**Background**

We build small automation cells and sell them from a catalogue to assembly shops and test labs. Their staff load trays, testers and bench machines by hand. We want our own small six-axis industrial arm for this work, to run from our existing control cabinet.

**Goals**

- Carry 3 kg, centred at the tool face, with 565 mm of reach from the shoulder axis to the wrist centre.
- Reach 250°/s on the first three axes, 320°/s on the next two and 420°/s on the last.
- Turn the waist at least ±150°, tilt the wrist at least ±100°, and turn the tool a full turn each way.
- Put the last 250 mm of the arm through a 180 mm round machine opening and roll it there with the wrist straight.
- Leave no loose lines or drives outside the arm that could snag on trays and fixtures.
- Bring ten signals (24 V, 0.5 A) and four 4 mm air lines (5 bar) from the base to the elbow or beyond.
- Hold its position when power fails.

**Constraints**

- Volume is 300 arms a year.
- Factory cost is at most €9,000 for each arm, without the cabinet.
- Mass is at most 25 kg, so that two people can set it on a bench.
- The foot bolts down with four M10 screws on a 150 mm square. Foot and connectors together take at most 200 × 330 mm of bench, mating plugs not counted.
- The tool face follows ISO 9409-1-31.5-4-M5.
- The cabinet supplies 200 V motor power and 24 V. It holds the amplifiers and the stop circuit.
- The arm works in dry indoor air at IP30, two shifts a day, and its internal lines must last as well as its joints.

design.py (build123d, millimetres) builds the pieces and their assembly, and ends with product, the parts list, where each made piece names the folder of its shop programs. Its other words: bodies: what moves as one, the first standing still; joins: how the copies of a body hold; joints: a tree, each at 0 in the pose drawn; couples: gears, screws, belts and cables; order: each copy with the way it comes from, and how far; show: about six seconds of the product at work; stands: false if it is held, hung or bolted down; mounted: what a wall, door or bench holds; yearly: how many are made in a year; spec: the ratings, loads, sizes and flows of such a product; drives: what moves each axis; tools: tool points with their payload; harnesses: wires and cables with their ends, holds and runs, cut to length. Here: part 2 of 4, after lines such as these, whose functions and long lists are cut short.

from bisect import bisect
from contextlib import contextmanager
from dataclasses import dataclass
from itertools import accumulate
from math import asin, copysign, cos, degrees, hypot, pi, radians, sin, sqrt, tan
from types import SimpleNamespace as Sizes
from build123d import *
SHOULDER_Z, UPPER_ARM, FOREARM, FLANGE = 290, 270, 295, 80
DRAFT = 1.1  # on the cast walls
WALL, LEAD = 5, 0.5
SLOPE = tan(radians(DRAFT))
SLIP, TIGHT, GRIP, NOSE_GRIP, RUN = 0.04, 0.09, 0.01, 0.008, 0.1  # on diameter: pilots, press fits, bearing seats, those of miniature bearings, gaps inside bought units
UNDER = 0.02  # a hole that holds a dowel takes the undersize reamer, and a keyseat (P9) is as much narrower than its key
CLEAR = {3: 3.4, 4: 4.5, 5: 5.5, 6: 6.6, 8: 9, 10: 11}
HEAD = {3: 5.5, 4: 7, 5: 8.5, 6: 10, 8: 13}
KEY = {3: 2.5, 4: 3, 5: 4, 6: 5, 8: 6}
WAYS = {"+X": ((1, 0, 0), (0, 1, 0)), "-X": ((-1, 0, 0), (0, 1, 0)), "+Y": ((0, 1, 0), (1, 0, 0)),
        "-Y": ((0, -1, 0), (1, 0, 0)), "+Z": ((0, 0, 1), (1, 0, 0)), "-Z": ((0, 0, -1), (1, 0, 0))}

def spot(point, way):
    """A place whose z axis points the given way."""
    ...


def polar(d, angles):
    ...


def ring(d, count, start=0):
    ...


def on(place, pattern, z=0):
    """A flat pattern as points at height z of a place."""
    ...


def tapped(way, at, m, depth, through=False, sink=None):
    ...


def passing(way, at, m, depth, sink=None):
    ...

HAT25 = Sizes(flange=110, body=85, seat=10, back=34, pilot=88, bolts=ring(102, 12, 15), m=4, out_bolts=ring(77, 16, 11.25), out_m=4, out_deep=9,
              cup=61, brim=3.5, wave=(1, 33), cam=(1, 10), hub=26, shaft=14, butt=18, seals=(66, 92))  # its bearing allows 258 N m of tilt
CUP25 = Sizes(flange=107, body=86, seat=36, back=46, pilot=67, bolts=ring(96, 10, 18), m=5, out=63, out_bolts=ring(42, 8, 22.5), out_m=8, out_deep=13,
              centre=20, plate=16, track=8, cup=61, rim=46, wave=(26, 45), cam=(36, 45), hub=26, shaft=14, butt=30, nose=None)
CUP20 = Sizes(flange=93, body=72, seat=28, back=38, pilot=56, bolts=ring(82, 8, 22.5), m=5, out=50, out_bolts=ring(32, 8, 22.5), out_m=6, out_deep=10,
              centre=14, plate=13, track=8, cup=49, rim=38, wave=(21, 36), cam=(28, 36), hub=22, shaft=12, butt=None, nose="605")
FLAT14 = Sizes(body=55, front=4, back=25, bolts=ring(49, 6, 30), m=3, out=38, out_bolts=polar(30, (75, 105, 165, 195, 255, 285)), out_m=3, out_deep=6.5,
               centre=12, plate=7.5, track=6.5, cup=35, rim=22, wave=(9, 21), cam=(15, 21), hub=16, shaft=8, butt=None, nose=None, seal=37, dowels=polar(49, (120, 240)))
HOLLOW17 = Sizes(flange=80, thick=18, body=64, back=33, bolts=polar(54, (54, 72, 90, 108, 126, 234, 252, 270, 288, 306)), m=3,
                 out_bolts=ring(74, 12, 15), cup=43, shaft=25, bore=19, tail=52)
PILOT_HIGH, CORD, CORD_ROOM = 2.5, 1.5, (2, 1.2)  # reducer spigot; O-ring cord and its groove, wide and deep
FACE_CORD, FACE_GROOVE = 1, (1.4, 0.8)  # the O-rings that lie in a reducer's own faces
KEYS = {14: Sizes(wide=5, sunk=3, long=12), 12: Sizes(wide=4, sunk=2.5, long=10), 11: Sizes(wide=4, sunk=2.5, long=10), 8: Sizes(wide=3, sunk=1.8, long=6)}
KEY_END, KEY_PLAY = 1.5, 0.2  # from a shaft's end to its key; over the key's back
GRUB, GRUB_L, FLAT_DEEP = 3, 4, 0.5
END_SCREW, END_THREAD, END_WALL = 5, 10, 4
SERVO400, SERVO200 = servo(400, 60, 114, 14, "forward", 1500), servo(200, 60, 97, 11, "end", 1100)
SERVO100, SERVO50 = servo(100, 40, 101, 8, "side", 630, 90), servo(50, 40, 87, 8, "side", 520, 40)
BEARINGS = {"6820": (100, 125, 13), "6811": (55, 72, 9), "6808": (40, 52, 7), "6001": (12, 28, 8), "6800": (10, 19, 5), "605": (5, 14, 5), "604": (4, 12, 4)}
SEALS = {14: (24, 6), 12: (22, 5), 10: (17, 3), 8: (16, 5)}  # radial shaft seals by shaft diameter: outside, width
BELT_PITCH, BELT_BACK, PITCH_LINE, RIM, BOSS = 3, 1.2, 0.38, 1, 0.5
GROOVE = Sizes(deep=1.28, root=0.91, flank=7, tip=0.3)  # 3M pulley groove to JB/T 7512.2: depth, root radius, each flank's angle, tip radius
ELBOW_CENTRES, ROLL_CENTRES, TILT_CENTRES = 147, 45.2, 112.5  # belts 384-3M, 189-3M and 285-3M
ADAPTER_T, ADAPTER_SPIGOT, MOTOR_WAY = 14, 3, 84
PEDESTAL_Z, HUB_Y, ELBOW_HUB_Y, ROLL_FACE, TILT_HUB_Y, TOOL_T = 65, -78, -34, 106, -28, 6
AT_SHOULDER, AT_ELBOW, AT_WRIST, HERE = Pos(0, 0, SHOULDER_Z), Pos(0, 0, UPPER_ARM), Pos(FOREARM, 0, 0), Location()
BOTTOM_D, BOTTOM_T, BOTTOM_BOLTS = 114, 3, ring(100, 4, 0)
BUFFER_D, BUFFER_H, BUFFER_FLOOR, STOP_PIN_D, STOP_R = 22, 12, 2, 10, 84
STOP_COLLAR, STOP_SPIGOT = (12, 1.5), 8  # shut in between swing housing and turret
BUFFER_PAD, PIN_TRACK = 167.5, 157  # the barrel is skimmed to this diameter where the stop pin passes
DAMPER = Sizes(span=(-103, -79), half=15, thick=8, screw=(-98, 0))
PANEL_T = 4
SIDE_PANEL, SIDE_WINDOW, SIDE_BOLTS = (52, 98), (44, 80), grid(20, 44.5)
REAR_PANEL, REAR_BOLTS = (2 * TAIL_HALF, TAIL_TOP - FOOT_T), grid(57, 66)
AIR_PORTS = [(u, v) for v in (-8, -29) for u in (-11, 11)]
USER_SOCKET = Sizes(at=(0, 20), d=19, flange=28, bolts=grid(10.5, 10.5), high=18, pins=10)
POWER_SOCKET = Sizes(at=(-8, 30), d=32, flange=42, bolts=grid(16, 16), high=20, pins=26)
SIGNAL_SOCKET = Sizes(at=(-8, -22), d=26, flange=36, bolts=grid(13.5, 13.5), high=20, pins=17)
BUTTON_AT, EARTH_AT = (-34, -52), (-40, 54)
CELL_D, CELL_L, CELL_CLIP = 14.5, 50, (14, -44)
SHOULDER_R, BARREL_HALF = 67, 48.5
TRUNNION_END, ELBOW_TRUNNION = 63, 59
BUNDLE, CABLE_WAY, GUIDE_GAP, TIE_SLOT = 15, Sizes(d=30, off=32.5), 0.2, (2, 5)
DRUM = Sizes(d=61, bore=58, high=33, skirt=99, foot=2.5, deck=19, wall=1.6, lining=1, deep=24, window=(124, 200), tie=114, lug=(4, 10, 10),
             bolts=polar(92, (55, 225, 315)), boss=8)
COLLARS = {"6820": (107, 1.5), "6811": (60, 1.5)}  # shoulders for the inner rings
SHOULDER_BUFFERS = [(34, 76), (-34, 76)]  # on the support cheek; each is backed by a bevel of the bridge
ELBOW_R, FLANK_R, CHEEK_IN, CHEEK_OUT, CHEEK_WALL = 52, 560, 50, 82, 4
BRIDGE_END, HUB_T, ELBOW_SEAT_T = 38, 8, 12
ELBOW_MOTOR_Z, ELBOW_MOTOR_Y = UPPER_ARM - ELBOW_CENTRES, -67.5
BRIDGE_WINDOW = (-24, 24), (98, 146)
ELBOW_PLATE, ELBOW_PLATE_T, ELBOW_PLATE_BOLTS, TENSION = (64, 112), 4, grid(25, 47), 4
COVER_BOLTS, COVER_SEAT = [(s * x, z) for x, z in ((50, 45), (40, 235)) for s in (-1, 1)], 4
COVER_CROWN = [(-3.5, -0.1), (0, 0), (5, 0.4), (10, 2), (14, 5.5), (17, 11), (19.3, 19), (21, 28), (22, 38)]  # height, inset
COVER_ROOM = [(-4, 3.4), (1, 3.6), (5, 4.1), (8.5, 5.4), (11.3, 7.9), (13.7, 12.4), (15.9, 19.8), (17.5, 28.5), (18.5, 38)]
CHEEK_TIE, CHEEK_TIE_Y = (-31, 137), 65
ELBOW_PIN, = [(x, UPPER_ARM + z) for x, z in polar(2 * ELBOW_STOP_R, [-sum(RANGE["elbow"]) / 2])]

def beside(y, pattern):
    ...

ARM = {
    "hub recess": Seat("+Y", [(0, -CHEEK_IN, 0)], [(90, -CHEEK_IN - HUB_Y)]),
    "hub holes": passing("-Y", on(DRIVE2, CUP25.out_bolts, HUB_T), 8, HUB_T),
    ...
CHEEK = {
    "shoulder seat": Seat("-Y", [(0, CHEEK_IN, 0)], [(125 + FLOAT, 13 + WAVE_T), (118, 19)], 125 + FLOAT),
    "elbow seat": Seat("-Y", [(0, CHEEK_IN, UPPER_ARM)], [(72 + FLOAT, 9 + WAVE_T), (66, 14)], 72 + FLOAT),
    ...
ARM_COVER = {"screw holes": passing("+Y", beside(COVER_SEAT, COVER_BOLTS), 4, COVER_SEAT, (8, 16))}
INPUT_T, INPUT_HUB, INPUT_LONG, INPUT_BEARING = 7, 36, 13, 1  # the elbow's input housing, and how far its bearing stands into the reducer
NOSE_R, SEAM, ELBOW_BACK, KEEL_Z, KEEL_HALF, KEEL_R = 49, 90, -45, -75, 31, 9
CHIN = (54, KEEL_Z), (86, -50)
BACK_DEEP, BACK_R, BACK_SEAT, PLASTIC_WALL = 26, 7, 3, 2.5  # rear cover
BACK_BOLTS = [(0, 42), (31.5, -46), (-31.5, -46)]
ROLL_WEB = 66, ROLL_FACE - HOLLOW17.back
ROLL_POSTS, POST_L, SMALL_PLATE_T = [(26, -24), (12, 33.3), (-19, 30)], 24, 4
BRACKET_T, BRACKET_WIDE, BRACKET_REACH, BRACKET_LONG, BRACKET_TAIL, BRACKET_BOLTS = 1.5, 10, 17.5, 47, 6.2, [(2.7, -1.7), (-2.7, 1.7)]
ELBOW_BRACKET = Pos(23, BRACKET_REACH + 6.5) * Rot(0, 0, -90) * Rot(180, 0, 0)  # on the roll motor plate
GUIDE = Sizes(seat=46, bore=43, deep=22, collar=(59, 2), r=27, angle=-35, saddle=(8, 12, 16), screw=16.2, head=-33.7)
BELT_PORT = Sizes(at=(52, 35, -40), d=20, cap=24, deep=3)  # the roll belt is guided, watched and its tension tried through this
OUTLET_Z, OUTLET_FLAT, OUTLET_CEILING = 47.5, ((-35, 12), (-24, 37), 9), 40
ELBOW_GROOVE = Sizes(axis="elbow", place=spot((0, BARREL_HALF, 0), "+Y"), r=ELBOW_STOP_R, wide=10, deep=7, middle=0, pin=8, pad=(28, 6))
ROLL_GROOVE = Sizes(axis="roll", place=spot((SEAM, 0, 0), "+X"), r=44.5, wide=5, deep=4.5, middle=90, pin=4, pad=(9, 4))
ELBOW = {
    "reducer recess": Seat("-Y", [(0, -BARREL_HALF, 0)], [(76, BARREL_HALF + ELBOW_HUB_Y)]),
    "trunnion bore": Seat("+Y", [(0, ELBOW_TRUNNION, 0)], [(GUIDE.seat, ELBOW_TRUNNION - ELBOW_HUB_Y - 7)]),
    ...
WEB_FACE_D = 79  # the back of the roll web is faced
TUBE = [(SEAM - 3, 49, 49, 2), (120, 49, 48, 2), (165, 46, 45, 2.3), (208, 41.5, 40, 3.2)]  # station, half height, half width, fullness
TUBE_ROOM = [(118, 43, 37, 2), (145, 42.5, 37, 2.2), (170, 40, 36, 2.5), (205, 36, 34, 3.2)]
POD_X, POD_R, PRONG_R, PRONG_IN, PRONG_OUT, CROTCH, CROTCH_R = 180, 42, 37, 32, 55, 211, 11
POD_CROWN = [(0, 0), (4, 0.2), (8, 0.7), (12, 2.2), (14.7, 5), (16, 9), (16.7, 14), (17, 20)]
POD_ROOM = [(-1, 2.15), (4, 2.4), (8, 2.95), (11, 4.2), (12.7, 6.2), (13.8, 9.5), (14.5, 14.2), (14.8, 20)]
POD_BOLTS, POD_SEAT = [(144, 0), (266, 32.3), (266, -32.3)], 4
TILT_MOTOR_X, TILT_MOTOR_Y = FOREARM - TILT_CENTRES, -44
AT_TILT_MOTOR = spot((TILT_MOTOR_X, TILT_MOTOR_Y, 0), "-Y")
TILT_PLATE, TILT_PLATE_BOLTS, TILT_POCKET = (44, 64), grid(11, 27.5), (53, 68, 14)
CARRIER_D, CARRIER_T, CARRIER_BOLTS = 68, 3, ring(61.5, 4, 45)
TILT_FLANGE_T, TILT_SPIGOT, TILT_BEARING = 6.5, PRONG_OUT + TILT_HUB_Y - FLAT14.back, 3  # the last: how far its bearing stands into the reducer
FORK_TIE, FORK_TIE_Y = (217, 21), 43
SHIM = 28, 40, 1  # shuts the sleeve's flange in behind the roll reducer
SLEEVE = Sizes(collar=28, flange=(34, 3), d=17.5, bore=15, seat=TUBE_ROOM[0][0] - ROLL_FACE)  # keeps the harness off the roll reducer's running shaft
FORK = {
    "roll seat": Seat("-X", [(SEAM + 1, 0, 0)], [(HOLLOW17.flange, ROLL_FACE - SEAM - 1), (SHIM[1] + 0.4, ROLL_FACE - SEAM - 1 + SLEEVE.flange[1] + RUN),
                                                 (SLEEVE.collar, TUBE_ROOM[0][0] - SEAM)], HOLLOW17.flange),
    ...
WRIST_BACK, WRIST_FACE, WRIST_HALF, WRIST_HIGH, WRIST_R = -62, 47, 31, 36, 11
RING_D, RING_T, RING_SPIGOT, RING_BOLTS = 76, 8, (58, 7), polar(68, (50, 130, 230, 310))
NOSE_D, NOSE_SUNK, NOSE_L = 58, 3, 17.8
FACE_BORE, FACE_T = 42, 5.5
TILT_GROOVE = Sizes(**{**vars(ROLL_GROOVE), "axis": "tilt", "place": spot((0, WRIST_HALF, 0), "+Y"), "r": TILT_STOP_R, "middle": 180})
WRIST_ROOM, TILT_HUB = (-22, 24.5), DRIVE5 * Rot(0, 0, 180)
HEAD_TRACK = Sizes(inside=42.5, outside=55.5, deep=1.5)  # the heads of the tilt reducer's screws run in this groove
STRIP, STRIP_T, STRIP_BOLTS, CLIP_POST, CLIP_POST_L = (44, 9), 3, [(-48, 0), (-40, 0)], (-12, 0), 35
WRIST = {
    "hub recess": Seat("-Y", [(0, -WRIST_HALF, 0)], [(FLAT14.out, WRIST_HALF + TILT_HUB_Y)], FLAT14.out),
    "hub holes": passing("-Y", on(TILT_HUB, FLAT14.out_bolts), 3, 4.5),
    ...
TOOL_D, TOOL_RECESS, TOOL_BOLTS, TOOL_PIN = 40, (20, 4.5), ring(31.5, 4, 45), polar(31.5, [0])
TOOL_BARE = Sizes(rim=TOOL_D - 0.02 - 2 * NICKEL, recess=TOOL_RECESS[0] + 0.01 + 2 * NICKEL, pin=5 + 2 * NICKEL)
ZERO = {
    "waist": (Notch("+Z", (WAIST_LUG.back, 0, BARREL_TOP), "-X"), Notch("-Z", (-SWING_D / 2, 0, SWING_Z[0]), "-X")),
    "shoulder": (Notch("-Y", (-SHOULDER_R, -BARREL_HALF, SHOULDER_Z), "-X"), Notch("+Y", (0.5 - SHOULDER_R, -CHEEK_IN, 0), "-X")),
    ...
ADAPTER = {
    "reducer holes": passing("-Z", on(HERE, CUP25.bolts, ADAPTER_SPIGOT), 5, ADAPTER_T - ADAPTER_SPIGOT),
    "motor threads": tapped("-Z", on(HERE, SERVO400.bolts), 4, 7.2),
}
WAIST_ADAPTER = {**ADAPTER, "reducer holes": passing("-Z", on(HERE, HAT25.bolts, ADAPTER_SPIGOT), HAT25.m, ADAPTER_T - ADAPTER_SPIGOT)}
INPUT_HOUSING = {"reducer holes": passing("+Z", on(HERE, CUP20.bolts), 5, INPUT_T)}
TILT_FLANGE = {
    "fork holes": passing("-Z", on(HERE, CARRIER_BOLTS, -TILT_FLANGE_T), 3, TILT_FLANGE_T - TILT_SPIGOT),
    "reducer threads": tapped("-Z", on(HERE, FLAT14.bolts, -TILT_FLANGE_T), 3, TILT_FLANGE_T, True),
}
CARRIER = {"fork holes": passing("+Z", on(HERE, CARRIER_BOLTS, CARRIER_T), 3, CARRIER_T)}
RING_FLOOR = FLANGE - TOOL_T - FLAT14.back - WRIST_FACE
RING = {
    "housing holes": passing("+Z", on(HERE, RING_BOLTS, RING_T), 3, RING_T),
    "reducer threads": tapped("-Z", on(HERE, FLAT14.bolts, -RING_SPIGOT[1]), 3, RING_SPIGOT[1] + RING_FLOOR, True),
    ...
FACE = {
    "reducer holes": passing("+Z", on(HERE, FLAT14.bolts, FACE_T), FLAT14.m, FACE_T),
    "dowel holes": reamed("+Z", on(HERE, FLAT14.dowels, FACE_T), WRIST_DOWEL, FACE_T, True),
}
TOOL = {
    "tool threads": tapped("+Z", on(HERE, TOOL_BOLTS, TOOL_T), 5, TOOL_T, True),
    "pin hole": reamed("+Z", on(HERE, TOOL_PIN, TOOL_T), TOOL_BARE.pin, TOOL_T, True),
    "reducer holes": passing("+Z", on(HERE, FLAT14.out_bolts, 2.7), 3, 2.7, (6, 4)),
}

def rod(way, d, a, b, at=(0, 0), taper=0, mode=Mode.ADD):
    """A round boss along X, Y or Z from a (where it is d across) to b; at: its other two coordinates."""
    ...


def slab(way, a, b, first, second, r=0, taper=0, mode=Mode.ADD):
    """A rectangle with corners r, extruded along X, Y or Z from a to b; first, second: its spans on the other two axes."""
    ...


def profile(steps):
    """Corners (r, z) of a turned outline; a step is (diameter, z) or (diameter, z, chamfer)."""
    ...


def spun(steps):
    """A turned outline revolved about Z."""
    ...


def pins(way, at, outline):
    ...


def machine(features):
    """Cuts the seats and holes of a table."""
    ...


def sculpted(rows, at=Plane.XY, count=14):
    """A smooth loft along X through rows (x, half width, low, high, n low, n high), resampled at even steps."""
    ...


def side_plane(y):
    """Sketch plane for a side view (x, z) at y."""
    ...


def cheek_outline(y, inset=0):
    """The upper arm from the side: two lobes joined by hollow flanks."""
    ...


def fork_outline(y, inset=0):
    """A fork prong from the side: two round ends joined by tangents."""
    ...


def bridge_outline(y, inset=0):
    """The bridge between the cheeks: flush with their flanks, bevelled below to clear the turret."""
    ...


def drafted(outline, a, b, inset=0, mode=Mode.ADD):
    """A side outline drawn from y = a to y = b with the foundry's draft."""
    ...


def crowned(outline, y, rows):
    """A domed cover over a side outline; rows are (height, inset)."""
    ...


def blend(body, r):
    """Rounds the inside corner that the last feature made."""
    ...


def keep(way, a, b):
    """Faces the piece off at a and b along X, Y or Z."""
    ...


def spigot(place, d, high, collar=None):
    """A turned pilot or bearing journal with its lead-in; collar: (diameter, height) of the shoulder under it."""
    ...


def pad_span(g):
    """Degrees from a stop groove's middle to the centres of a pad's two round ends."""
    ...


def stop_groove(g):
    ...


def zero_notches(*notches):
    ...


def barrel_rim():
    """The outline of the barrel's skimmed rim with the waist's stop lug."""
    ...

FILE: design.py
def cheek_tray(room, side):
    """The open side of a cheek, less the bosses for the cover's screws."""
    drafted(cheek_outline, side * (CHEEK_OUT + 5), side * (CHEEK_IN + WALL), CHEEK_WALL)
    fillet(room.faces().sort_by(Axis.Y)[::side][0].edges(), 3)
    for x, z in COVER_BOLTS:
        slab("Y", side * CHEEK_IN, side * (CHEEK_OUT + 6), sorted((x - copysign(6, x), x + copysign(12, x))), (z - 6, z + 6), 5, DRAFT, Mode.SUBTRACT)


def arm_body(stock=0):
    with BuildPart() as body:
        drafted(cheek_outline, -CHEEK_OUT - stock, -CHEEK_IN, -stock * SLOPE)
        drafted(bridge_outline, -CHEEK_IN, CHEEK_IN + stock, (CHEEK_OUT - CHEEK_IN) * SLOPE)
        rod("Y", 101, -CHEEK_IN - 1, HUB_Y - HUB_T - stock, taper=DRAFT)
        for r, z in ((SHOULDER_R, 0), (ELBOW_R, UPPER_ARM)) if stock else ():  # the faces that turret and elbow housing run past
            rod("Y", 2 * r - 2, -CHEEK_IN, stock - CHEEK_IN, (0, z), 10)
    return body.part


def arm_room(stock=0):
    with BuildPart() as room:
        cheek_tray(room, -1)
        drafted(bridge_outline, -CHEEK_IN - WALL - 4, BRIDGE_END, WALL + 0.5)
        slab("Y", BRIDGE_END - 1, CHEEK_IN + 5, *BRIDGE_WINDOW, 6)
        rod("Y", 101, -CHEEK_IN - 1, -CHEEK_OUT - 10, taper=DRAFT, mode=Mode.SUBTRACT)
        slab("Y", -CHEEK_IN, -CHEEK_IN - ELBOW_SEAT_T - 2, (-80, 80), (UPPER_ARM - 50, UPPER_ARM + 80), taper=DRAFT, mode=Mode.SUBTRACT)
        for x, _, z in ARM["plate threads"].at:
            rod("Y", 13, -CHEEK_IN - 2, ELBOW_MOTOR_Y - stock, (x, z), 2 * DRAFT, Mode.SUBTRACT)
    return room.part


def make_upper_arm():
    with BuildPart() as arm:
        add(arm_body())
        add(arm_room(), mode=Mode.SUBTRACT)
        machine(ARM)
        zero_notches(ZERO["shoulder"][1], ZERO["elbow"][0])
        spigot(spot((0, HUB_Y, 0), "+Y"), CUP25.centre - SLIP, 3)
    return arm.part


def cheek_body(stock=0):
    with BuildPart() as body:
        drafted(cheek_outline, CHEEK_OUT + stock, CHEEK_IN - stock, -stock * SLOPE)
    return body.part


def cheek_room():
    with BuildPart() as room:
        cheek_tray(room, 1)
        rod("Y", 136, CHEEK_IN, CHEEK_IN + 17, taper=DRAFT, mode=Mode.SUBTRACT)
        rod("Y", 82, CHEEK_IN, CHEEK_IN + 13, (0, UPPER_ARM), DRAFT, Mode.SUBTRACT)
        rod("Y", 18, CHEEK_IN, CHEEK_IN + CHEEK["stop pin"].depth + 5, ELBOW_PIN, DRAFT, Mode.SUBTRACT)
        x, z = CHEEK_TIE
        slab("Y", CHEEK_IN, CHEEK_TIE_Y, (x - 18, x + 6), (z - 5.5, z + 5.5), 4, 2 * DRAFT, Mode.SUBTRACT)
        for at in SHOULDER_BUFFERS:
            rod("Y", 18, CHEEK_IN, CHEEK_IN + CHEEK["buffer threads"].depth, at, 2 * DRAFT, Mode.SUBTRACT)
        slab("Y", CHEEK_IN, CHEEK_IN + WALL + 1.5, (-60, 60), (92, 156), taper=DRAFT, mode=Mode.SUBTRACT)
        slab("Y", CHEEK_IN + WALL + 2, CHEEK_IN - 5, *BRIDGE_WINDOW, 6, DRAFT)
    return room.part


def make_support_cheek():
    with BuildPart() as cheek:
        add(cheek_body())
        add(cheek_room(), mode=Mode.SUBTRACT)
        machine(CHEEK)
    return cheek.part


def cover_body(stock=0):
    with BuildPart() as body:
        add(crowned(cheek_outline, 0, COVER_CROWN))
        keep("Y", -stock, 30)
    return body.part


def cover_room():
    with BuildPart() as room:
        add(crowned(cheek_outline, 0, COVER_ROOM))
        for at in COVER_BOLTS:
            rod("Y", 16, COVER_CROWN[-1][0], -5, at, 2 * DRAFT, Mode.SUBTRACT)
    return room.part


def make_arm_cover():
    with BuildPart() as cover:
        add(cover_body())
        add(cover_room(), mode=Mode.SUBTRACT)
        machine(ARM_COVER)
    return cover.part


def keel_outline(x, inset=0):
    """The elbow housing seen along the forearm: round above, with a flat keel for the roll motor."""
    top, corner = BARREL_HALF - 0.5 - inset, KEEL_R - inset
    centre = Vector(KEEL_HALF - KEEL_R, KEEL_Z + KEEL_R)
    along, lean = centre.normalized(), asin((top - corner) / centre.length)
    normal = along * sin(lean) + Vector(-along.Y, along.X) * cos(lean)
    a, b, c = normal * top, centre + normal * corner, centre + Vector(0, -corner)
    with BuildSketch(Plane.YZ.offset(x)) as sketch:
        with BuildLine():
            ThreePointArc(a, (0, top), (-a.X, a.Y))
            for s in (-1, 1):
                Line((s * a.X, a.Y), (s * b.X, b.Y))
                RadiusArc((s * b.X, b.Y), (s * c.X, c.Y), s * corner)
            Line(c, (-c.X, c.Y))
        make_face()
    return sketch.sketch.face()


def keel(start, inset):
    """The keel from its back to the slanted chin."""
    extrude(keel_outline(start, inset), CHIN[1][0] - inset - start, dir=(1, 0, 0))
    (x0, z0), (x1, z1) = CHIN
    split(bisect_by=Plane((x0, 0, z0), z_dir=(z0 - z1, 0, x1 - x0)).offset(inset))


def elbow_body(stock=0):
    with BuildPart() as body:
        keel(ELBOW_BACK - 20, 0)
        chin = [f for f in body.faces().filter_by(GeomType.PLANE) if 0.1 < f.normal_at().X < 0.9][0]
        fillet(chin.edges().sort_by(Axis.X)[:-1], 4)
        rod("Y", 2 * ELBOW_R - 2, -BARREL_HALF - 16, BARREL_HALF + 16)
        blend(body, 8)
        keep("Y", -BARREL_HALF - stock, BARREL_HALF + stock)
        rod("X", 2 * NOSE_R, CHIN[1][0] - 8, SEAM + stock)
        slab("Z", 0, OUTLET_Z + stock, *OUTLET_FLAT, DRAFT)
        spigot(spot((0, BARREL_HALF, 0), "+Y"), BEARINGS["6811"][0] + GRIP + 2 * stock, ELBOW_TRUNNION - BARREL_HALF + stock, COLLARS["6811"])
        keep("X", ELBOW_BACK - stock, SEAM + stock)
    return body.part


def elbow_room():
    with BuildPart() as room:
        keel(ELBOW_BACK - 5, WALL - 0.5)
        keep("X", ELBOW_BACK - 5, ROLL_WEB[0] - 1.5)
        keep("Y", -BARREL_HALF, BARREL_HALF - ELBOW_GROOVE.deep - 4)
        slab("Z", OUTLET_CEILING, ELBOW_R, OUTLET_FLAT[0], (-30, 30), mode=Mode.SUBTRACT)
        rod("Y", BELT_PORT.cap + 9, BELT_PORT.at[1] - BELT_PORT.deep, BARREL_HALF, BELT_PORT.at[::2], mode=Mode.SUBTRACT)
        rod("Y", 86, -BARREL_HALF, ELBOW_HUB_Y + 8.5, mode=Mode.SUBTRACT)
        for at in BACK_BOLTS:
            rod("X", 10, ELBOW_BACK - 5, ELBOW_BACK + 13, at, mode=Mode.SUBTRACT)
    return room.part


def make_elbow_housing():
    with BuildPart() as housing:
        add(elbow_body())
        add(elbow_room(), mode=Mode.SUBTRACT)
        rod("X", WEB_FACE_D, ROLL_WEB[0] - 4, ROLL_WEB[0], mode=Mode.SUBTRACT)
        slab("Z", OUTLET_Z, ELBOW_R + 2, *OUTLET_FLAT, mode=Mode.SUBTRACT)
        machine(ELBOW)
        zero_notches(ZERO["elbow"][1], ZERO["roll"][0])
        spigot(spot((0, ELBOW_HUB_Y, 0), "-Y"), CUP20.centre - SLIP, 3)
        stop_groove(ELBOW_GROOVE)
        stop_groove(ROLL_GROOVE)
    return housing.part


def tube(rows):
    return sculpted([(x, z, -y, y, n, n) for x, z, y, n in rows], Plane.XZ, 8)


def fork_body(stock=0):
    with BuildPart() as body:
        for side in (-1, 1):
            drafted(fork_outline, 0, side * (PRONG_OUT + stock), -PRONG_OUT * SLOPE)
        add(tube(TUBE))
        blend(body, 6)
        keep("X", SEAM + 1 - stock, 2 * FOREARM)
    return body.part


def fork_room(stock=0):
    x = TILT_MOTOR_X
    with BuildPart() as room:
        add(tube(TUBE_ROOM))
        slab("Y", -PRONG_OUT - 5, 0, (x - 22, x + 24.5), (-22, 22), 4)  # the tilt motor's way in
        slab("Y", 0, PRONG_OUT + 5, (x - 33, x + 24.5), (-29, 29), 16)
        slab("Y", PRONG_IN + WALL, PRONG_OUT + 5, (x, FOREARM - 38), (-30, 30), 12)  # cable channel
        slab("Y", -PRONG_IN - WALL, -PRONG_OUT - 5, (x + 31, FOREARM - 38), (-30, 30), 10)
        slab("Y", PRONG_IN, FORK_TIE_Y, (FORK_TIE[0] - 8, FORK_TIE[0] + 8), (FORK_TIE[1] - 7, 40), 3, 2 * DRAFT, Mode.SUBTRACT)
        slab("Z", -50, 50, (CROTCH + stock, FOREARM + 60), (stock - PRONG_IN, PRONG_IN - stock), CROTCH_R - stock)
    return room.part


def make_forearm():
    with BuildPart() as fork:
        add(fork_body())
        add(fork_room(), mode=Mode.SUBTRACT)
        with BuildSketch(Plane(AT_TILT_MOTOR)):
            RectangleRounded(*TILT_POCKET)
        extrude(amount=PRONG_OUT + TILT_MOTOR_Y, mode=Mode.SUBTRACT)
        machine(FORK)
        zero_notches(ZERO["roll"][1], ZERO["tilt"][0])
    return fork.part


def wrist_body(stock=0):
    half = WRIST_HALF + stock
    with BuildPart() as body:
        with BuildSketch(side_plane(0)):
            with Locations(((WRIST_BACK + WRIST_FACE + 30) / 2, 0)):
                RectangleRounded(WRIST_FACE + 30 - WRIST_BACK, 2 * WRIST_HIGH + 1, WRIST_R)
        extrude(amount=half, both=True, taper=DRAFT)
        add(spot((0, 0, 0), "+X") * spun([(0, WRIST_BACK - 1), (92, WRIST_BACK - 1), (92, 22), (RING_D + 1, WRIST_FACE),
                                          (RING_D + 1, WRIST_FACE + 5), (0, WRIST_FACE + 5)]), mode=Mode.INTERSECT)
        keep("X", 2 * WRIST_BACK, WRIST_FACE + stock)
    return body.part


def wrist_room():
    with BuildPart() as room:
        slab("X", WRIST_BACK + WALL, 30, WRIST_ROOM, (-30.5, 30.5), 7)
        fillet(room.faces().sort_by(Axis.X)[0].edges(), 5)
        slab("X", 30, WRIST_FACE + 5, WRIST_ROOM, (-24, 24), 19)
    return room.part


def make_tilt_housing():
    with BuildPart() as housing:
        add(wrist_body())
        add(wrist_room(), mode=Mode.SUBTRACT)
        machine(WRIST)
        zero_notches(ZERO["tilt"][1])
        stop_groove(TILT_GROOVE)
        add(spot((0, -WRIST_HALF, 0), "+Y") * make_sleeve(HEAD_TRACK.inside, HEAD_TRACK.outside, HEAD_TRACK.deep), mode=Mode.SUBTRACT)
    return housing.part


# ---------------------------------------------------------------- moulded covers
def screw_well(floor, high):
    """A drafted well for an M3 screw's head, and the hole through its floor."""
    return [(0, high), (6 + 2 * high * SLOPE, high), (6, 0), (CLEAR[3] + 2 * floor * SLOPE, 0), (CLEAR[3], -floor), (0, -floor)]


def fork_cover_room():
    with BuildPart() as room:
        add(crowned(fork_outline, 0, POD_ROOM))
        for at in POD_BOLTS:
            rod("Y", 9.6, POD_CROWN[-1][0], -2, at, DRAFT, Mode.SUBTRACT)
    return room.part


def fork_cover_pins():
    return pins("+Y", beside(POD_SEAT, POD_BOLTS), screw_well(POD_SEAT, 15))


def make_fork_cover():
    with BuildPart() as cover:
        add(crowned(fork_outline, 0, POD_CROWN))
        add([fork_cover_room(), *fork_cover_pins()], mode=Mode.SUBTRACT)
    return cover.part


def elbow_cup(inset=0):
    with BuildPart() as cup:
        extrude(keel_outline(ELBOW_BACK, inset), inset - BACK_DEEP, dir=(1, 0, 0), taper=1.5 * DRAFT)
        fillet(cup.faces().sort_by(Axis.X)[0].edges(), BACK_R - inset)
    return cup.part


def elbow_cover_room():
    with BuildPart() as room:
        add(elbow_cup(PLASTIC_WALL))
        for at in BACK_BOLTS:
            rod("X", 11, ELBOW_BACK - BACK_DEEP, ELBOW_BACK, at, DRAFT, Mode.SUBTRACT)
    return room.part


def elbow_cover_pins():
    return pins("-X", [(ELBOW_BACK - BACK_SEAT, y, z) for y, z in BACK_BOLTS], screw_well(BACK_SEAT, BACK_DEEP))


def make_elbow_cover():
    with BuildPart() as cover:
        add(elbow_cup())
        add([elbow_cover_room(), *elbow_cover_pins()], mode=Mode.SUBTRACT)
    return cover.part


# ---------------------------------------------------------------- cable guides, sintered nylon
def make_cable_drum():
    """A drum over the shoulder motor's cap, on a deck that covers the motor's corners. The harness comes up through the window."""
    d, inside, way_in = DRUM, DRUM.skirt - 2 * DRUM.wall, (-CABLE_WAY.off, 0)
    lined = CABLE_WAY.d - 2 * GUIDE_GAP
    with BuildPart() as lining:
        rod("Z", lined, -d.deep, d.foot, way_in)
        keep("X", -d.skirt, -CABLE_WAY.off - 4)
    with BuildPart() as drum:
        add(turned([(MOTOR_WAY, 0), (d.skirt, 0), (d.skirt, d.deck, 1), (d.d, d.deck), (d.d, d.high, LEAD), (d.bore, d.high), (d.bore, d.deck - d.wall, LEAD),
                    (inside, d.deck - d.wall), (inside, d.foot), (MOTOR_WAY, d.foot)]))
        with BuildSketch(Plane.XZ.rotated((0, 0, d.window[0]))):
            with Locations((d.d / 2, d.foot)):
                Rectangle(d.skirt / 2, d.high, align=Align.MIN)
        revolve(axis=Axis.Z, revolution_arc=d.window[1] - d.window[0], mode=Mode.SUBTRACT)
        fillet(drum.edges().filter_by(GeomType.LINE).filter_by_position(Axis.Z, d.deck - 0.1, d.deck + 0.1), 0.8)
        for at in d.bolts:
            rod("Z", d.boss + 0.4, 0, d.deck, at)
        machine({"screw wells": passing("+Z", on(HERE, d.bolts, d.deck - 5), 3, d.deck - 5, (6, 6))})
        add(lining.part)
        slab("Z", 0, d.lug[2], (-d.skirt / 2 - 0.3, d.lug[0] - d.skirt / 2), (-d.lug[1] / 2, d.lug[1] / 2), 1)
        add(Pos(*way_in) * spun([(0, -d.deep), (lined - d.lining, -d.deep), (lined - 2 * d.lining, 2 - d.deep), (lined - 2 * d.lining, d.lug[2]), (0, d.lug[2])]), mode=Mode.SUBTRACT)
        with BuildSketch(Plane.XY.offset(d.deck).rotated((0, 0, d.tie))):
            with Locations(*[((d.d + BUNDLE) / 2 + side * 5, 0) for side in (-1, 1)]):
                Rectangle(*TIE_SLOT)
        extrude(amount=-d.wall, mode=Mode.SUBTRACT)
    return drum.part


def make_cable_guide():
    g, outside = GUIDE, GUIDE.seat - 2 * GUIDE_GAP
    (wide, long, high), saddle = g.saddle, Plane.XY.rotated((0, 0, GUIDE.angle))
    with BuildPart() as guide:
        with BuildSketch(saddle.offset(high)):
            with Locations((g.r, 0)):
                RectangleRounded(wide, long, 3)
        extrude(amount=g.collar[1] / 2 - high)
        fillet(guide.faces().sort_by(Axis.Z)[-1].edges(), 2)
        with Locations(saddle.location * Pos(g.r, 0, high - 3.5)):
            Box(2 * wide, *TIE_SLOT[::-1], mode=Mode.SUBTRACT)
        add(turned([(g.bore, -g.deep, 0.4), (outside, -g.deep, 0.4), (outside, 0), (g.collar[0], 0), (*g.collar, LEAD), (g.bore, g.collar[1], 1.5)]))
        rod("X", CLEAR[3] - GUIDE_GAP, 0, -g.seat, (0, -g.screw), mode=Mode.SUBTRACT)  # the tip of a screw clocks and keeps it
    return guide.part


# ---------------------------------------------------------------- turned pieces
def sealed_recess(pilot, z):
    """The recess for a reducer's spigot, with the step for its O-ring."""
    wide, deep = pilot + 2 * CORD_ROOM[0], z - CORD_ROOM[1]
    return [(wide, z), (wide, deep), (pilot, deep, 0.3), (pilot, z - PILOT_HIGH - 0.3)]


def sealed_bearing(name, top, bottom):
    """A bearing's seat, a rib and the shaft seal's seat, from the top down."""
    shaft_d, d, wide = BEARINGS[name]
    seal, deep = SEALS[shaft_d]
    return [(d - GRIP, top, 0.3), (d - GRIP, top - wide), (seal - 2, top - wide), (seal - 2, bottom + deep), (seal, bottom + deep), (seal, bottom, 0.3)]


def adapter_outline(r, reducer_side):
    return [(SERVO400.pilot, 0, LEAD), (MOTOR_WAY - SLIP, 0, LEAD), (MOTOR_WAY - SLIP, ADAPTER_SPIGOT), (r.flange, ADAPTER_SPIGOT, LEAD), (r.flange, ADAPTER_T, LEAD),
            *reducer_side, (SEALS[14][0], ADAPTER_FLOOR, LEAD), (SEALS[14][0], 5), (18, 5), (18, 3.5), (SERVO400.pilot, 3.5)]


ADAPTER_FLOOR = ADAPTER_T - PILOT_HIGH - 0.3
ADAPTER_OUTLINE = adapter_outline(CUP25, sealed_recess(CUP25.pilot, ADAPTER_T))
WAIST_ADAPTER_OUTLINE = adapter_outline(HAT25, [(HAT25.pilot - SLIP, ADAPTER_T), (HAT25.pilot - SLIP, ADAPTER_T + PILOT_HIGH, 0.3), (80, ADAPTER_T + PILOT_HIGH), (80, ADAPTER_FLOOR)])
INPUT_OUTLINE = [(INPUT_HUB, -INPUT_LONG, LEAD), (INPUT_HUB, -INPUT_T), (CUP20.flange, -INPUT_T, LEAD), (CUP20.flange, 0, LEAD),
                 *sealed_recess(CUP20.pilot, 0), (INPUT_HUB, -PILOT_HIGH - 0.3), (INPUT_HUB, INPUT_BEARING), *sealed_bearing("6001", INPUT_BEARING, -INPUT_LONG)]
TILT_FLANGE_OUTLINE = [(CARRIER_D, -TILT_FLANGE_T, LEAD), (CARRIER_D, -TILT_SPIGOT), (FLAT14.body - SLIP, -TILT_SPIGOT), (FLAT14.body - SLIP, 0, 0.3),
                       (FLAT14.cup + 1 - SLIP, 0), (FLAT14.cup + 1 - SLIP, 1.8, 0.3), (25, 1.8), (25, TILT_BEARING, 0.3), *sealed_bearing("6800", TILT_BEARING, -TILT_FLANGE_T)]
CARRIER_OUTLINE = [(34, -29, 1), (40 + GRIP, -29, LEAD), (40 + GRIP, -22), (43, -22), (43, -21), (FLAT14.body - SLIP, -21, LEAD), (FLAT14.body - SLIP, 0),
                   (CARRIER_D, 0), (CARRIER_D, CARRIER_T, LEAD), (48, CARRIER_T, 1.5), (48, -10), (34, -17)]
RING_OUTLINE = [(SERVO50.pilot, -RING_SPIGOT[1], LEAD), (RING_SPIGOT[0] - SLIP, -RING_SPIGOT[1], LEAD), (RING_SPIGOT[0] - SLIP, 0), (RING_D, 0), (RING_D, RING_T, 1),
                (NOSE_D, RING_T, 0.3), (NOSE_D, RING_T - NOSE_SUNK), (FLAT14.body, RING_T - NOSE_SUNK, 0.3), (FLAT14.body, RING_FLOOR),
                (16, RING_FLOOR, 0.3), (16, RING_FLOOR - 5), (11, RING_FLOOR - 5), (11, 3 - RING_SPIGOT[1]), (SERVO50.pilot, 3 - RING_SPIGOT[1])]
NOSE_OUTLINE = [(FLAT14.body + 0.2, 0), (NOSE_D + TIGHT, 0, LEAD), (NOSE_D + TIGHT, NOSE_L, 0.8), (FLAT14.body + 0.2, NOSE_L)]

FACE_OUTLINE = [(FACE_BORE, 0, 0.3), (NOSE_D, 0, LEAD), (NOSE_D, FACE_T, LEAD), (FACE_BORE, FACE_T, 0.3)]
SLEEVE_OUTLINE = [(SLEEVE.bore, -HOLLOW17.tail - 2, LEAD), (SLEEVE.d, -HOLLOW17.tail - 2, 0.3), (SLEEVE.d, SHIM[2]), (SLEEVE.flange[0], SHIM[2]), SLEEVE.flange,
                  (SLEEVE.collar + TIGHT, SLEEVE.flange[1]), (SLEEVE.collar + TIGHT, SLEEVE.seat, LEAD), (SLEEVE.bore, SLEEVE.seat, LEAD)]
TOOL_OUTLINE = [(0, -2), (FLAT14.centre - SLIP, -2, 0.3), (FLAT14.centre - SLIP, 0), (TOOL_BARE.rim, 0), (TOOL_BARE.rim, TOOL_T, 0.3),
                (TOOL_BARE.recess, TOOL_T, 0.3), (TOOL_BARE.recess, TOOL_T - TOOL_RECESS[1]), (0, TOOL_T - TOOL_RECESS[1])]
STOP_OUTLINE = [(0, -17), (STOP_PIN_D - SLIP, -17, 1), (STOP_PIN_D - SLIP, 0), (STOP_COLLAR[0], 0), STOP_COLLAR, (STOP_PIN_D - SLIP, STOP_COLLAR[1]),
                (STOP_PIN_D - SLIP, STOP_COLLAR[1] + STOP_SPIGOT, LEAD), (0, STOP_COLLAR[1] + STOP_SPIGOT)]
# Input shafts, in their reducer's coordinates: pulley seat, seal land and journal, collar, wave generator's seat, nose
ELBOW_SHAFT = [(0, -63.5), (10.98, -63.5, LEAD), (10.98, -51.5), (12 + GRIP, -51.5, 0.3), (12 + GRIP, -37), (15.5, -37), (15.5, -36), (11.98, -36), (11.98, -21, LEAD),
               (7, -21), (7, -13), (5 + NOSE_GRIP, -13), (5 + NOSE_GRIP, -8.3, 0.3), (0, -8.3)]
TILT_SHAFT = [(0, -41), (7.98, -41, LEAD), (7.98, -32), (10 + GRIP, -32, LEAD), (10 + GRIP, -22), (12, -22), (12, -21), (7.98, -21), (7.98, -9, LEAD),
              (5.6, -9), (5.6, -7.5), (4 + NOSE_GRIP, -7.5), (4 + NOSE_GRIP, -3.8, 0.3), (0, -3.8)]
# Hub seats, each with a keyseat and a flat: (diameter, z of its free end, z where the flat ends)
ELBOW_HUBS, TILT_HUBS = [(11, -63.5, -53), (12, -21, -29)], [(8, -41, -33), (8, -9, -16)]


def turned(outline, holes=None, *notches):
    with BuildPart() as piece:
        with BuildSketch(Plane.XZ):
            Polygon(*profile(outline), align=None)
        revolve(axis=Axis.Z)
        machine(holes or {})
        zero_notches(*notches)
    return piece.part


def make_motor_adapter():
    return turned(ADAPTER_OUTLINE, ADAPTER)


def make_waist_adapter():
    return turned(WAIST_ADAPTER_OUTLINE, WAIST_ADAPTER)


def make_input_housing():
    return turned(INPUT_OUTLINE, INPUT_HOUSING)


def make_tilt_flange():
    return turned(TILT_FLANGE_OUTLINE, TILT_FLANGE)


def make_bearing_carrier():
    return turned(CARRIER_OUTLINE, CARRIER)


def make_wrist_ring():
    with BuildPart() as piece:
        add(turned(RING_OUTLINE, RING))
        keep("X", -WRIST_HALF, WRIST_HALF)  # flats, to pass between the prongs
    return piece.part


def make_wrist_nose():
    return turned(NOSE_OUTLINE)


def make_face_ring():
    return turned(FACE_OUTLINE, FACE, ZERO["flange"][0])


def make_cable_sleeve():
    return turned(SLEEVE_OUTLINE)


def make_tool_flange():
    return turned(TOOL_OUTLINE, TOOL, ZERO["flange"][1])


def make_stop_pin():
    return turned(STOP_OUTLINE)


def key_place(d, end, toward):
    """The middle of a keyseat's floor, on the -x side of a shaft along z."""
    k = KEYS[d]
    return Plane((k.sunk - d / 2, 0, end + copysign(KEY_END + k.long / 2, toward - end)), (0, 0, 1), (-1, 0, 0)).location


def keyway_reach(d):
    return d / 2 - KEYS[d].sunk + KEYS[d].wide + KEY_PLAY


def keyway(d, a, b):
    slab("Z", a, b, (-keyway_reach(d), 0), (-KEYS[d].wide / 2, KEYS[d].wide / 2), mode=Mode.SUBTRACT)


def shaft(outline, hubs):
    """Each hub seat has a flat and a keyseat; the thin hollow shaft has a second flat instead."""
    with BuildPart() as piece:
        add(turned(outline))
        for d, end, to in hubs:
            slab("Z", end, to, (d / 2 - FLAT_DEEP, d), (-d, d), mode=Mode.SUBTRACT)
            if d in KEYS:
                with BuildSketch(Plane(key_place(d, end, to))):
                    SlotOverall(KEYS[d].long, KEYS[d].wide - UNDER)
                extrude(amount=KEYS[d].sunk, mode=Mode.SUBTRACT)
            else:
                slab("Z", end, to, (-d, d), (-d, FLAT_DEEP - d / 2), mode=Mode.SUBTRACT)
    return piece.part


def make_elbow_shaft():
    return shaft(ELBOW_SHAFT, ELBOW_HUBS)


def make_tilt_shaft():
    return shaft(TILT_SHAFT, TILT_HUBS)


# ---------------------------------------------------------------- sheet pieces
def pierce(pattern, d, slot=0, angle=0):
    with Locations(*pattern):
        SlotOverall(d + slot, d, angle, mode=Mode.SUBTRACT) if slot else Circle(d / 2, mode=Mode.SUBTRACT)


def sheet_threads(pattern, m, thick):
    return tapped("+Z", on(HERE, pattern, thick), m, thick, True)


ROLL_MOTOR_BOLTS = [(-v, u - ROLL_CENTRES) for u, v in SERVO100.bolts]
ELBOW_PLATE_HOLES = {"motor threads": sheet_threads(SERVO200.bolts, 4, ELBOW_PLATE_T)}
ROLL_PLATE_HOLES = {"motor threads": sheet_threads(ROLL_MOTOR_BOLTS, 4, SMALL_PLATE_T),
                    "bracket threads": sheet_threads([p[:2] for p in on(ELBOW_BRACKET, BRACKET_BOLTS)], 3, SMALL_PLATE_T)}
STRIP_HOLES = {"threads": sheet_threads([*STRIP_BOLTS, CLIP_POST], 3, STRIP_T)}
TILT_PLATE_HOLES = {"motor threads": sheet_threads(SERVO100.bolts, 4, SMALL_PLATE_T)}
DAMPER_HOLES = {"screw hole": passing("+Z", on(HERE, [DAMPER.screw], DAMPER.thick), 4, DAMPER.thick)}


def socket_bolts(s):
    return [(s.at[0] + u, s.at[1] + v) for u, v in s.bolts]


SIDE_PANEL_HOLES = {"socket threads": sheet_threads(socket_bolts(USER_SOCKET), 3, PANEL_T)}
REAR_PANEL_HOLES = {"socket threads": sheet_threads(socket_bolts(POWER_SOCKET) + socket_bolts(SIGNAL_SOCKET), 3, PANEL_T),
                    "earth and clip threads": sheet_threads([EARTH_AT, CELL_CLIP], 4, PANEL_T)}
SINK_D = 9  # ISO 10642 M4


def make_elbow_motor_plate():
    with BuildPart() as plate:
        with BuildSketch():
            RectangleRounded(*ELBOW_PLATE, 6)
            pierce([(0, 0)], SERVO200.pilot + 0.3)
            pierce(ELBOW_PLATE_BOLTS, CLEAR[4], TENSION, 90)
        extrude(amount=ELBOW_PLATE_T)
        machine(ELBOW_PLATE_HOLES)
    return plate.part


def make_roll_motor_plate():
    with BuildPart() as plate:
        with BuildSketch() as sketch:
            Polygon((-22, -66.5), (22, -66.5), (22, -42), (31, -32), (31, 28), (16, 38.5), (8, 38.5), (6, 35), (-12, 35), (-14, 36), (-21, 36), (-24, 33), (-24, 25), (-19, 19), (-19, -19), (-22, -23), align=None)
            fillet(sketch.vertices(), 1.5)
            pierce([(0, -ROLL_CENTRES)], SERVO100.pilot + 0.3)
            pierce([(3, 0)], 32)
            pierce(ROLL_POSTS, CLEAR[3], TENSION / 2, 90)
        extrude(amount=SMALL_PLATE_T)
        machine(ROLL_PLATE_HOLES)
    return plate.part


def make_tilt_motor_plate():
    with BuildPart() as plate:
        with BuildSketch():
            RectangleRounded(*TILT_PLATE, 9)
            pierce([(0, 0)], SERVO100.pilot + 0.3)
            pierce(TILT_PLATE_BOLTS, CLEAR[3], TENSION / 2)
        extrude(amount=SMALL_PLATE_T)
        machine(TILT_PLATE_HOLES)
    return plate.part


def make_clip_strip():
    with BuildPart() as strip:
        with BuildSketch():
            with Locations(((STRIP_BOLTS[0][0] + CLIP_POST[0]) / 2, 0)):
                RectangleRounded(*STRIP, 2)
        extrude(amount=STRIP_T)
        machine(STRIP_HOLES)
    return strip.part


def make_bottom_plate():
    with BuildPart() as plate:
        with BuildSketch():
            Circle(BOTTOM_D / 2)
        extrude(amount=BOTTOM_T)
        with Locations(*on(HERE, BOTTOM_BOLTS, BOTTOM_T)):
            CounterSinkHole(CLEAR[4] / 2, SINK_D / 2, counter_sink_angle=90)
    return plate.part


def make_side_panel():
    with BuildPart() as panel:
        with BuildSketch():
            RectangleRounded(*SIDE_PANEL, 3)
            pierce([USER_SOCKET.at], USER_SOCKET.d + 0.4)
            pierce(AIR_PORTS, 10.4)
            pierce(SIDE_BOLTS, CLEAR[3])
        extrude(amount=PANEL_T)
        machine(SIDE_PANEL_HOLES)
    return panel.part


def make_rear_panel():
    with BuildPart() as panel:
        with BuildSketch():
            RectangleRounded(*REAR_PANEL, 3)
            for socket in (POWER_SOCKET, SIGNAL_SOCKET):
                pierce([socket.at], socket.d + 0.4)
            pierce([BUTTON_AT], 12.4)
            pierce(REAR_BOLTS, CLEAR[4])
        extrude(amount=PANEL_T)
        machine(REAR_PANEL_HOLES)
    return panel.part


def make_waist_damper():
    with BuildPart() as damper:
        slab("Z", 0, DAMPER.thick, DAMPER.span, (-DAMPER.half, DAMPER.half), 2)
        extrude(Pos(0, 0, -BUFFER_PAD) * barrel_rim(), DAMPER.thick, dir=(0, 0, 1), mode=Mode.SUBTRACT)
        machine(DAMPER_HOLES)
    return damper.part


def stop_pad(g):
    near, far = pad_span(g)
    with BuildPart() as pad:
        with BuildSketch():
            with BuildLine(mode=Mode.PRIVATE):
                arc = CenterArc((-g.r, 0), g.r, (near - far) / 2, far - near)
            SlotArc(arc, g.wide)
        extrude(amount=g.pad[1])
    return pad.part


def make_elbow_pad():
    return stop_pad(ELBOW_GROOVE)


def make_wrist_pad():
    return stop_pad(ROLL_GROOVE)


TIE_NOTCH = Sizes(at=36.5, long=5, deep=2, slots=12, slot=(2, 5))  # notches for a tie round the tongue, slots for one along it


def make_cable_bracket():
    t, x = BRACKET_T, BRACKET_REACH
    with BuildPart() as bracket:
        with BuildSketch(Plane.XZ) as sketch:
            Polygon((-BRACKET_TAIL, 0), (x, 0), (x, BRACKET_LONG), (x - t, BRACKET_LONG), (x - t, t), (-BRACKET_TAIL, t), align=None)
            fillet(sketch.vertices().sort_by_distance((x, 0))[0], 2 * t)
            fillet(sketch.vertices().sort_by_distance((x - t, t))[0], t)
        extrude(amount=BRACKET_WIDE / 2, both=True)
        for at in BRACKET_BOLTS:
            rod("Z", CLEAR[3], 0, t, at, mode=Mode.SUBTRACT)
        with Locations(*[(x, side * BRACKET_WIDE / 2, TIE_NOTCH.at) for side in (-1, 1)]):
            Box(4 * t, 2 * TIE_NOTCH.deep, TIE_NOTCH.long, mode=Mode.SUBTRACT)
        with Locations(*[(x, 0, TIE_NOTCH.at + side * TIE_NOTCH.slots / 2) for side in (-1, 1)]):
            Box(4 * t, *TIE_NOTCH.slot[::-1], mode=Mode.SUBTRACT)
    return bracket.part


# ---------------------------------------------------------------- bought parts, modelled simply
def bore(pattern, d, a, b):
    add([Solid.make_cylinder(d / 2, abs(b - a), Plane((u, v, min(a, b)))) for u, v in pattern], mode=Mode.SUBTRACT)


def hexagon(across, a, b, mode=Mode.ADD):
    with BuildSketch(Plane.XY.offset(a)) as sketch:
        RegularPolygon(across / 2, 6, major_radius=False)
    extrude(sketch.sketch, b - a, mode=mode)


def make_screw(standard, m, length):
    tip = [(m, -length, 0.12 * m), (0, -length)]
    head, top, key = {"ISO4762": ([(0, m), (HEAD[m], m, m / 12), (HEAD[m], 0), (m, 0)], m, KEY[m]),
                      "ISO10642": ([(0, 0), (2.24 * m, 0), (m, -0.62 * m)], 0, 0.625 * m),
                      "ISO4026": ([(0, 0), (m, 0)], 0, m / 2)}[standard]
    with BuildPart() as screw:
        add(spun(head + tip))
        hexagon(key, top - 0.55 * m, top, Mode.SUBTRACT)
    return screw.part


def make_sleeve(inside, outside, high):
    return turned([(inside, 0), (outside, 0), (outside, high), (inside, high)])


def make_dowel(d, length):
    ground = d + 0.005  # m6
    return turned([(0, 0), (ground, 0, d / 10), (ground, length, d / 10), (0, length)])


def make_key(k):
    with BuildPart() as key:
        with BuildSketch():
            SlotOverall(k.long, k.wide)
        extrude(amount=k.wide)
    return key.part


def make_bearing_ring(name, outer):
    d, big, wide = BEARINGS[name]
    land, ball = d + (big - d) / 3 + (RUN if outer else -RUN), wide / 4
    track = [(land, wide), (land, wide / 2 + ball), (land + 2 * ball, wide / 2), (land, wide / 2 - ball), (land, 0)]
    return turned(track + ([(big, 0, 0.3), (big, wide, 0.3)] if outer else [(d, 0), (d, wide)]))


def make_o_ring(d, cord):
    with BuildPart() as o_ring:
        Torus((d + cord) / 2, cord / 2)
    return o_ring.part


def make_shaft_seal(d, big, wide):
    return turned([(d, 0), (big, 0, 0.3), (big, wide), (big - 2, wide), (big - 2, 1.2), (d + 2, 1.2), (d + 2, wide - 1), (d, wide - 1)])


def race(d, z):
    """The crossed roller track between a reducer's housing and its output, from above."""
    return [(d, z + 2), (d + 4, z), (d, z - 2)]


def face_groove(d, z, into):
    """An O-ring's groove in the face at z, from the inside outward."""
    wide, floor = d + 2 * FACE_GROOVE[0], z + into * FACE_GROOVE[1]
    return [(d, z), (d, floor), (wide, floor), (wide, z)]


def make_hat_flexspline():
    """The hat, with the crossed roller bearing's outer ring on its brim."""
    r = HAT25
    brim, bore_d = r.brim - r.back, r.body + RUN
    with BuildPart() as hat:
        add(spun([(r.cup - 1.2, -1), (r.cup - 1.2, brim - 0.6), (r.pilot, brim - 0.6), (r.pilot, -r.back, 0.3), *face_groove(r.seals[1], -r.back, 1), (r.flange, -r.back, LEAD),
                  (r.flange, -r.seat, LEAD), (bore_d, -r.seat), *race(bore_d, -21), (bore_d, brim), (r.cup, brim), (r.cup, -1)]))
        bore(r.bolts, CLEAR[r.m], -r.seat, -r.back)
    return hat.part


def make_hat_spline():
    """The circular spline, with the crossed roller bearing's inner ring."""
    r = HAT25
    end = r.brim + 2 - r.back
    with BuildPart() as spline:
        add(spun([(r.cup + RUN, 0), *face_groove(r.seals[0], 0, -1), (r.body - SLIP, 0, 0.3), *race(r.body - SLIP, -21), (r.body - SLIP, end),
                  (r.cup + 4, end), (r.cup + 4, -r.seat), (r.cup + RUN, -r.seat)]))
        bore(r.out_bolts, r.out_m, 0, -r.out_deep)
    return spline.part


def make_cup_housing(r):
    with BuildPart() as housing:
        add(spun([(r.cup + RUN, -r.back - PILOT_HIGH), (r.pilot - SLIP, -r.back - PILOT_HIGH, 0.3), (r.pilot - SLIP, -r.back), (r.flange, -r.back, LEAD),
                  (r.flange, -r.seat, LEAD), (r.body - SLIP, -r.seat), (r.body - SLIP, -1, LEAD), (r.out + RUN, -1), *race(r.out + RUN, -r.track),
                  (r.out + RUN, -r.seat), (r.cup + RUN, -r.seat)]))
        bore(r.bolts, CLEAR[r.m], -r.seat, -r.back)
    return housing.part


def make_flat_housing(r):
    with BuildPart() as housing:
        add(spun([(r.cup + 1, -r.back), *face_groove(r.seal, -r.back, 1),
                  (r.body - SLIP, -r.back, LEAD), (r.body - SLIP, -r.front, LEAD), (r.out + RUN, -r.front), *race(r.out + RUN, -r.track),
                  (r.out + RUN, -15), (r.cup + RUN, -15), (r.cup + RUN, 2 - r.back), (r.cup + 1, 2 - r.back)]))
        bore(r.bolts + r.dowels, CLEAR[r.m], 0, -r.back)
        bore(r.bolts, HEAD[r.m] + 0.2, 0, -r.front - 1)
    return housing.part


def make_flexspline(r):
    with BuildPart() as output:
        add(spun([(0, 0), (r.out - SLIP, 0, 0.3), *race(r.out - SLIP, -r.track), (r.out - SLIP, -r.plate - 1.5),
                  (r.cup, -r.plate - 1.5), (r.cup, -r.rim), (r.cup - 1.2, -r.rim), (r.cup - 1.2, -r.plate), (0, -r.plate)]))
        bore(r.out_bolts, r.out_m, 0, -r.out_deep)
        if r.centre:
            rod("Z", r.centre, 0, -4, mode=Mode.SUBTRACT)
        if r.nose:
            rod("Z", BEARINGS[r.nose][1], -r.plate, BEARINGS[r.nose][2] + RUN - r.plate, mode=Mode.SUBTRACT)
    return output.part


def wave_grub(r):
    """Where the wave generator's set screw meets the shaft's flat."""
    return Vector(r.shaft / 2 - FLAT_DEEP, 0, -(r.wave[0] + r.cam[0]) / 2)


def make_wave_generator(r):
    (top, foot), (front, back), oval = r.wave, r.cam, r.cup - 1.2 - RUN
    with BuildPart() as wave:
        rod("Z", r.hub, -top, -foot)
        add(spun([(0, -front), (oval, -front, LEAD), (oval, -back, LEAD), (0, -back)]))
        rod("Z", r.shaft, -foot, -(r.butt or top), mode=Mode.SUBTRACT)
        keyway(r.shaft, -foot, -(r.butt or top))
        if r.butt:
            machine({"end screw": passing("+Z", [(0, 0, END_WALL - r.butt)], END_SCREW, END_WALL, (10, r.butt))})
        else:
            rod("X", GRUB, 0, r.hub / 2, (0, wave_grub(r).Z), mode=Mode.SUBTRACT)
    return wave.part


def make_hollow_housing():
    r = HOLLOW17
    with BuildPart() as housing:
        add(spun([(r.shaft + RUN, -r.back), (r.body - SLIP, -r.back, LEAD), *race(r.body - SLIP, -12)[::-1], (r.body - SLIP, -6.1), (r.cup + 3, -6.1),
                  (r.cup + 3, -19), (r.cup + RUN, -19), (r.cup + RUN, -27.1), (r.shaft + RUN, -27.1)]))
        bore(r.bolts, r.m, -r.back, 7 - r.back)
    return housing.part


def make_hollow_output():
    r = HOLLOW17
    with BuildPart() as output:
        add(spun([(r.shaft + RUN, 0), (r.flange - SLIP, 0, LEAD), (r.flange - SLIP, -r.thick), (r.body + RUN, -r.thick), *race(r.body + RUN, -12)[::-1],
                  (r.body + RUN, -6), (r.cup, -6), (r.cup, -26.5), (r.cup - 1.2, -26.5), (r.cup - 1.2, -6), (r.shaft + RUN, -6)]))
        bore(r.out_bolts, CLEAR[3], 0, -r.thick)
    return output.part


def make_hollow_shaft():
    r = HOLLOW17
    cam = r.cup - 1.2 - RUN
    return shaft([(r.bore, 0, 1), (r.shaft - 0.02, 0), (r.shaft - 0.02, -6.1), (r.shaft + 4, -6.1), (r.shaft + 4, -20), (cam, -20), (cam, -27),
                  (r.shaft - 0.02, -27), (r.shaft - 0.02, -r.tail, LEAD), (r.bore, -r.tail, 1)], [(r.shaft, -r.tail, 9 - r.tail)])


def make_servo_case(s):
    half, cap = s.frame / 2, 20 - s.length
    with BuildPart() as case:
        slab("Z", 0, cap, (-half, half), (-half, half))
        rod("Z", s.across, 0, cap, mode=Mode.INTERSECT)
        for u, v in ring(2 * hypot(*s.bolts[0]), 4, 45):
            slab("Z", -s.ear, cap, sorted((u - copysign(4, u), u + copysign(12, u))), sorted((v - copysign(4, v), v + copysign(12, v))), 3.9, mode=Mode.SUBTRACT)
        add(spun([(0, cap), (s.frame - 3, cap), (s.frame - 3, -s.length, 3), (0, -s.length)]))  # encoder cap
        spigot(HERE, s.pilot - SLIP, PILOT_HIGH)
        if s.sockets == "forward":
            slab("Z", s.mouths[0][2], s.mouths[0][2] - 8, (half - 6, half + 9.2), (-11.5, 12))
        if s.sockets == "side":
            slab("X", half - 8, s.mouths[0][0], (-11.5, 12), (s.mouths[0][2] - 6, s.mouths[0][2] + 6))
        for mouth, size in zip(s.mouths, ((10.2, 7.2, 6.2), (10.3, 4.5, 3.2))):  # Micro-Fit 2x3 for power and brake, JST GH 7 for the encoder
            with Locations(Plane(mouth, (0, 1, 0), s.out)):
                Box(*size, align=(Align.CENTER, Align.CENTER, Align.MAX), mode=Mode.SUBTRACT)
        add(spun(rotor_outline(s, RUN)), mode=Mode.SUBTRACT)
        bore(s.bolts, CLEAR[4], 0, -s.ear)
    return case.part


def rotor_outline(s, gap=0):
    """Shaft, magnet drum, brake disc and encoder disc."""
    d, g, brake, disc = s.shaft - 0.02 + gap, gap / 2, 32 - s.length, 12 - s.length
    drum, plate = s.frame / 2 + 6 * gap, 0.7 * s.frame + 6 * gap
    return [(0, s.reach), (d, s.reach, LEAD), (d, g - 10), (drum, g - 10), (drum, brake + 14 - g), (d, brake + 14 - g), (d, brake + g), (plate, brake + g),
            (plate, brake - 3 - g), (d, brake - 3 - g), (d, disc + g), (plate, disc + g), (plate, disc - 1.5 - g), (0, disc - 1.5 - g)]


def make_servo_rotor(s):
    with BuildPart() as rotor:
        add(shaft(rotor_outline(s), [(s.shaft, s.reach, s.reach - 12)]))
        if s is SERVO400:
            rod("Z", END_SCREW, s.reach, s.reach - END_THREAD, mode=Mode.SUBTRACT)
    return rotor.part


def tip_d(p):
    return round(p.teeth * BELT_PITCH / pi - 2 * PITCH_LINE, 2)


def pulley_outline(p):
    """One rim each: the two pulleys of a stage face opposite ways."""
    d = tip_d(p)
    return [(p.bore, 0, 0.3), (p.boss, 0), (p.boss, BOSS), (d + 4, BOSS), (d + 4, BOSS + RIM), (d, BOSS + RIM), (d, p.wide - BOSS),
            (p.boss, p.wide - BOSS), (p.boss, p.wide), (p.bore, p.wide, 0.3)]


def pulley_holes(p):
    root = tip_d(p) / 2 - GROOVE.deep
    return {f"set screw {side}": tapped(side, [tuple(Vector(WAYS[side][0]) * root + (0, 0, p.wide / 2))], GRUB, root - p.bore / 2, True, (GRUB + 0.2, 3))
            for side in (["+X"] if p.bore in KEYS else ["+X", "+Y"])}


def tooth_gap(p):
    """One groove, on +x: a round root, two leaning flanks, and the tip radii that blend them into the outside."""
    outside = tip_d(p) / 2
    centre = Vector(outside - GROOVE.deep + GROOVE.root, 0)
    along, across = (Vector(way) for way in polar(2, [GROOVE.flank, GROOVE.flank + 90]))
    foot = centre + across * (GROOVE.root + GROOVE.tip)
    tip = foot + along * (sqrt((outside - GROOVE.tip) ** 2 - foot.dot(across) ** 2) - foot.dot(along))
    a, b, c = centre + across * GROOVE.root, tip - across * GROOVE.tip, tip.normalized() * outside
    with BuildSketch() as sketch:
        with BuildLine():
            ThreePointArc(a, (outside - GROOVE.deep, 0), (a.X, -a.Y))
            for s in (-1, 1):
                Line((a.X, s * a.Y), (b.X, s * b.Y))
                RadiusArc((b.X, s * b.Y), (c.X, s * c.Y), -s * GROOVE.tip)
                Polyline((c.X, s * c.Y), (outside + 1, s * c.Y), (outside + 1, 0))
        make_face()
    return sketch.sketch


def make_pulley(p):
    gap = tooth_gap(p)
    with BuildPart() as pulley:
        add(turned(pulley_outline(p)))
        with BuildSketch(Plane.XY.offset(BOSS + RIM)):
            with PolarLocations(0, p.teeth):
                add(gap)
        extrude(amount=p.wide, mode=Mode.SUBTRACT)
        machine(pulley_holes(p))
        if p.bore in KEYS:
            keyway(p.bore, 0, p.wide)
    return pulley.part


def make_belt(first, second, centres):
    """Drawn on the pulleys' tips."""
    def lap(grow):
        a, b = tip_d(first) / 2 + grow, tip_d(second) / 2 + grow
        lean = asin((a - b) / centres)
        p, q = (a * sin(lean), a * cos(lean)), (centres + b * sin(lean), b * cos(lean))
        with BuildSketch() as sketch:
            with BuildLine():
                ThreePointArc(p, (-a, 0), (p[0], -p[1]))
                Line((p[0], -p[1]), (q[0], -q[1]))
                ThreePointArc((q[0], -q[1]), (centres + b, 0), q)
                Line(q, p)
            make_face()
        return sketch.sketch

    with BuildPart() as belt:
        extrude(lap(BELT_BACK) - lap(0), (first.wide - 3) / 2, both=True)
    return belt.part


def make_panel_socket(s):
    with BuildPart() as socket:
        add(spun([(0, -10), (s.d, -10), (s.d, s.high - 8), (s.d + 1.5, s.high - 8), (s.d + 1.5, s.high, 0.6), (s.d - 2.5, s.high), (s.d - 2.5, 8), (0, 8)]))
        slab("Z", 0, 2.5, (-s.flange / 2, s.flange / 2), (-s.flange / 2, s.flange / 2), 3)
        add([Solid.make_cylinder(0.5, 7, Plane((u, v, 8))) for u, v in contacts(s.d, s.pins)])
        bore(s.bolts, CLEAR[3], 0, 3)
    return socket.part


def contacts(d, count):
    outer = round(count * 0.68)
    return ring(0.62 * d, outer) + ring(0.3 * d, count - outer)


def make_bulkhead(d, across, high, deep, hole):
    """A panel part on a fine thread d, with a hexagon outside."""
    with BuildPart() as part:
        add(spun([(0, -deep), (d, -deep, LEAD), (d, 0), (d + 1, 0), (d + 1, high - 3, LEAD), (d - 3, high - 3), (d - 3, high - 2), (d, high - 2), (d, high, LEAD), (0, high)]))
        hexagon(across, 0, min(6, high - 4) if high > 6 else high)
        rod("Z", hole[0], high, high - hole[1], mode=Mode.SUBTRACT)
    return part.part


def make_nut(d, across, high):
    with BuildPart() as nut:
        hexagon(across, 0, high)
        rod("Z", d, 0, high, mode=Mode.SUBTRACT)
    return nut.part


def make_post(length, stud):
    with BuildPart() as post:
        hexagon(5.5, 0, length)
        rod("Z", 3, 0, -stud)
        rod("Z", 3, length, length - 6.5, mode=Mode.SUBTRACT)
    return post.part
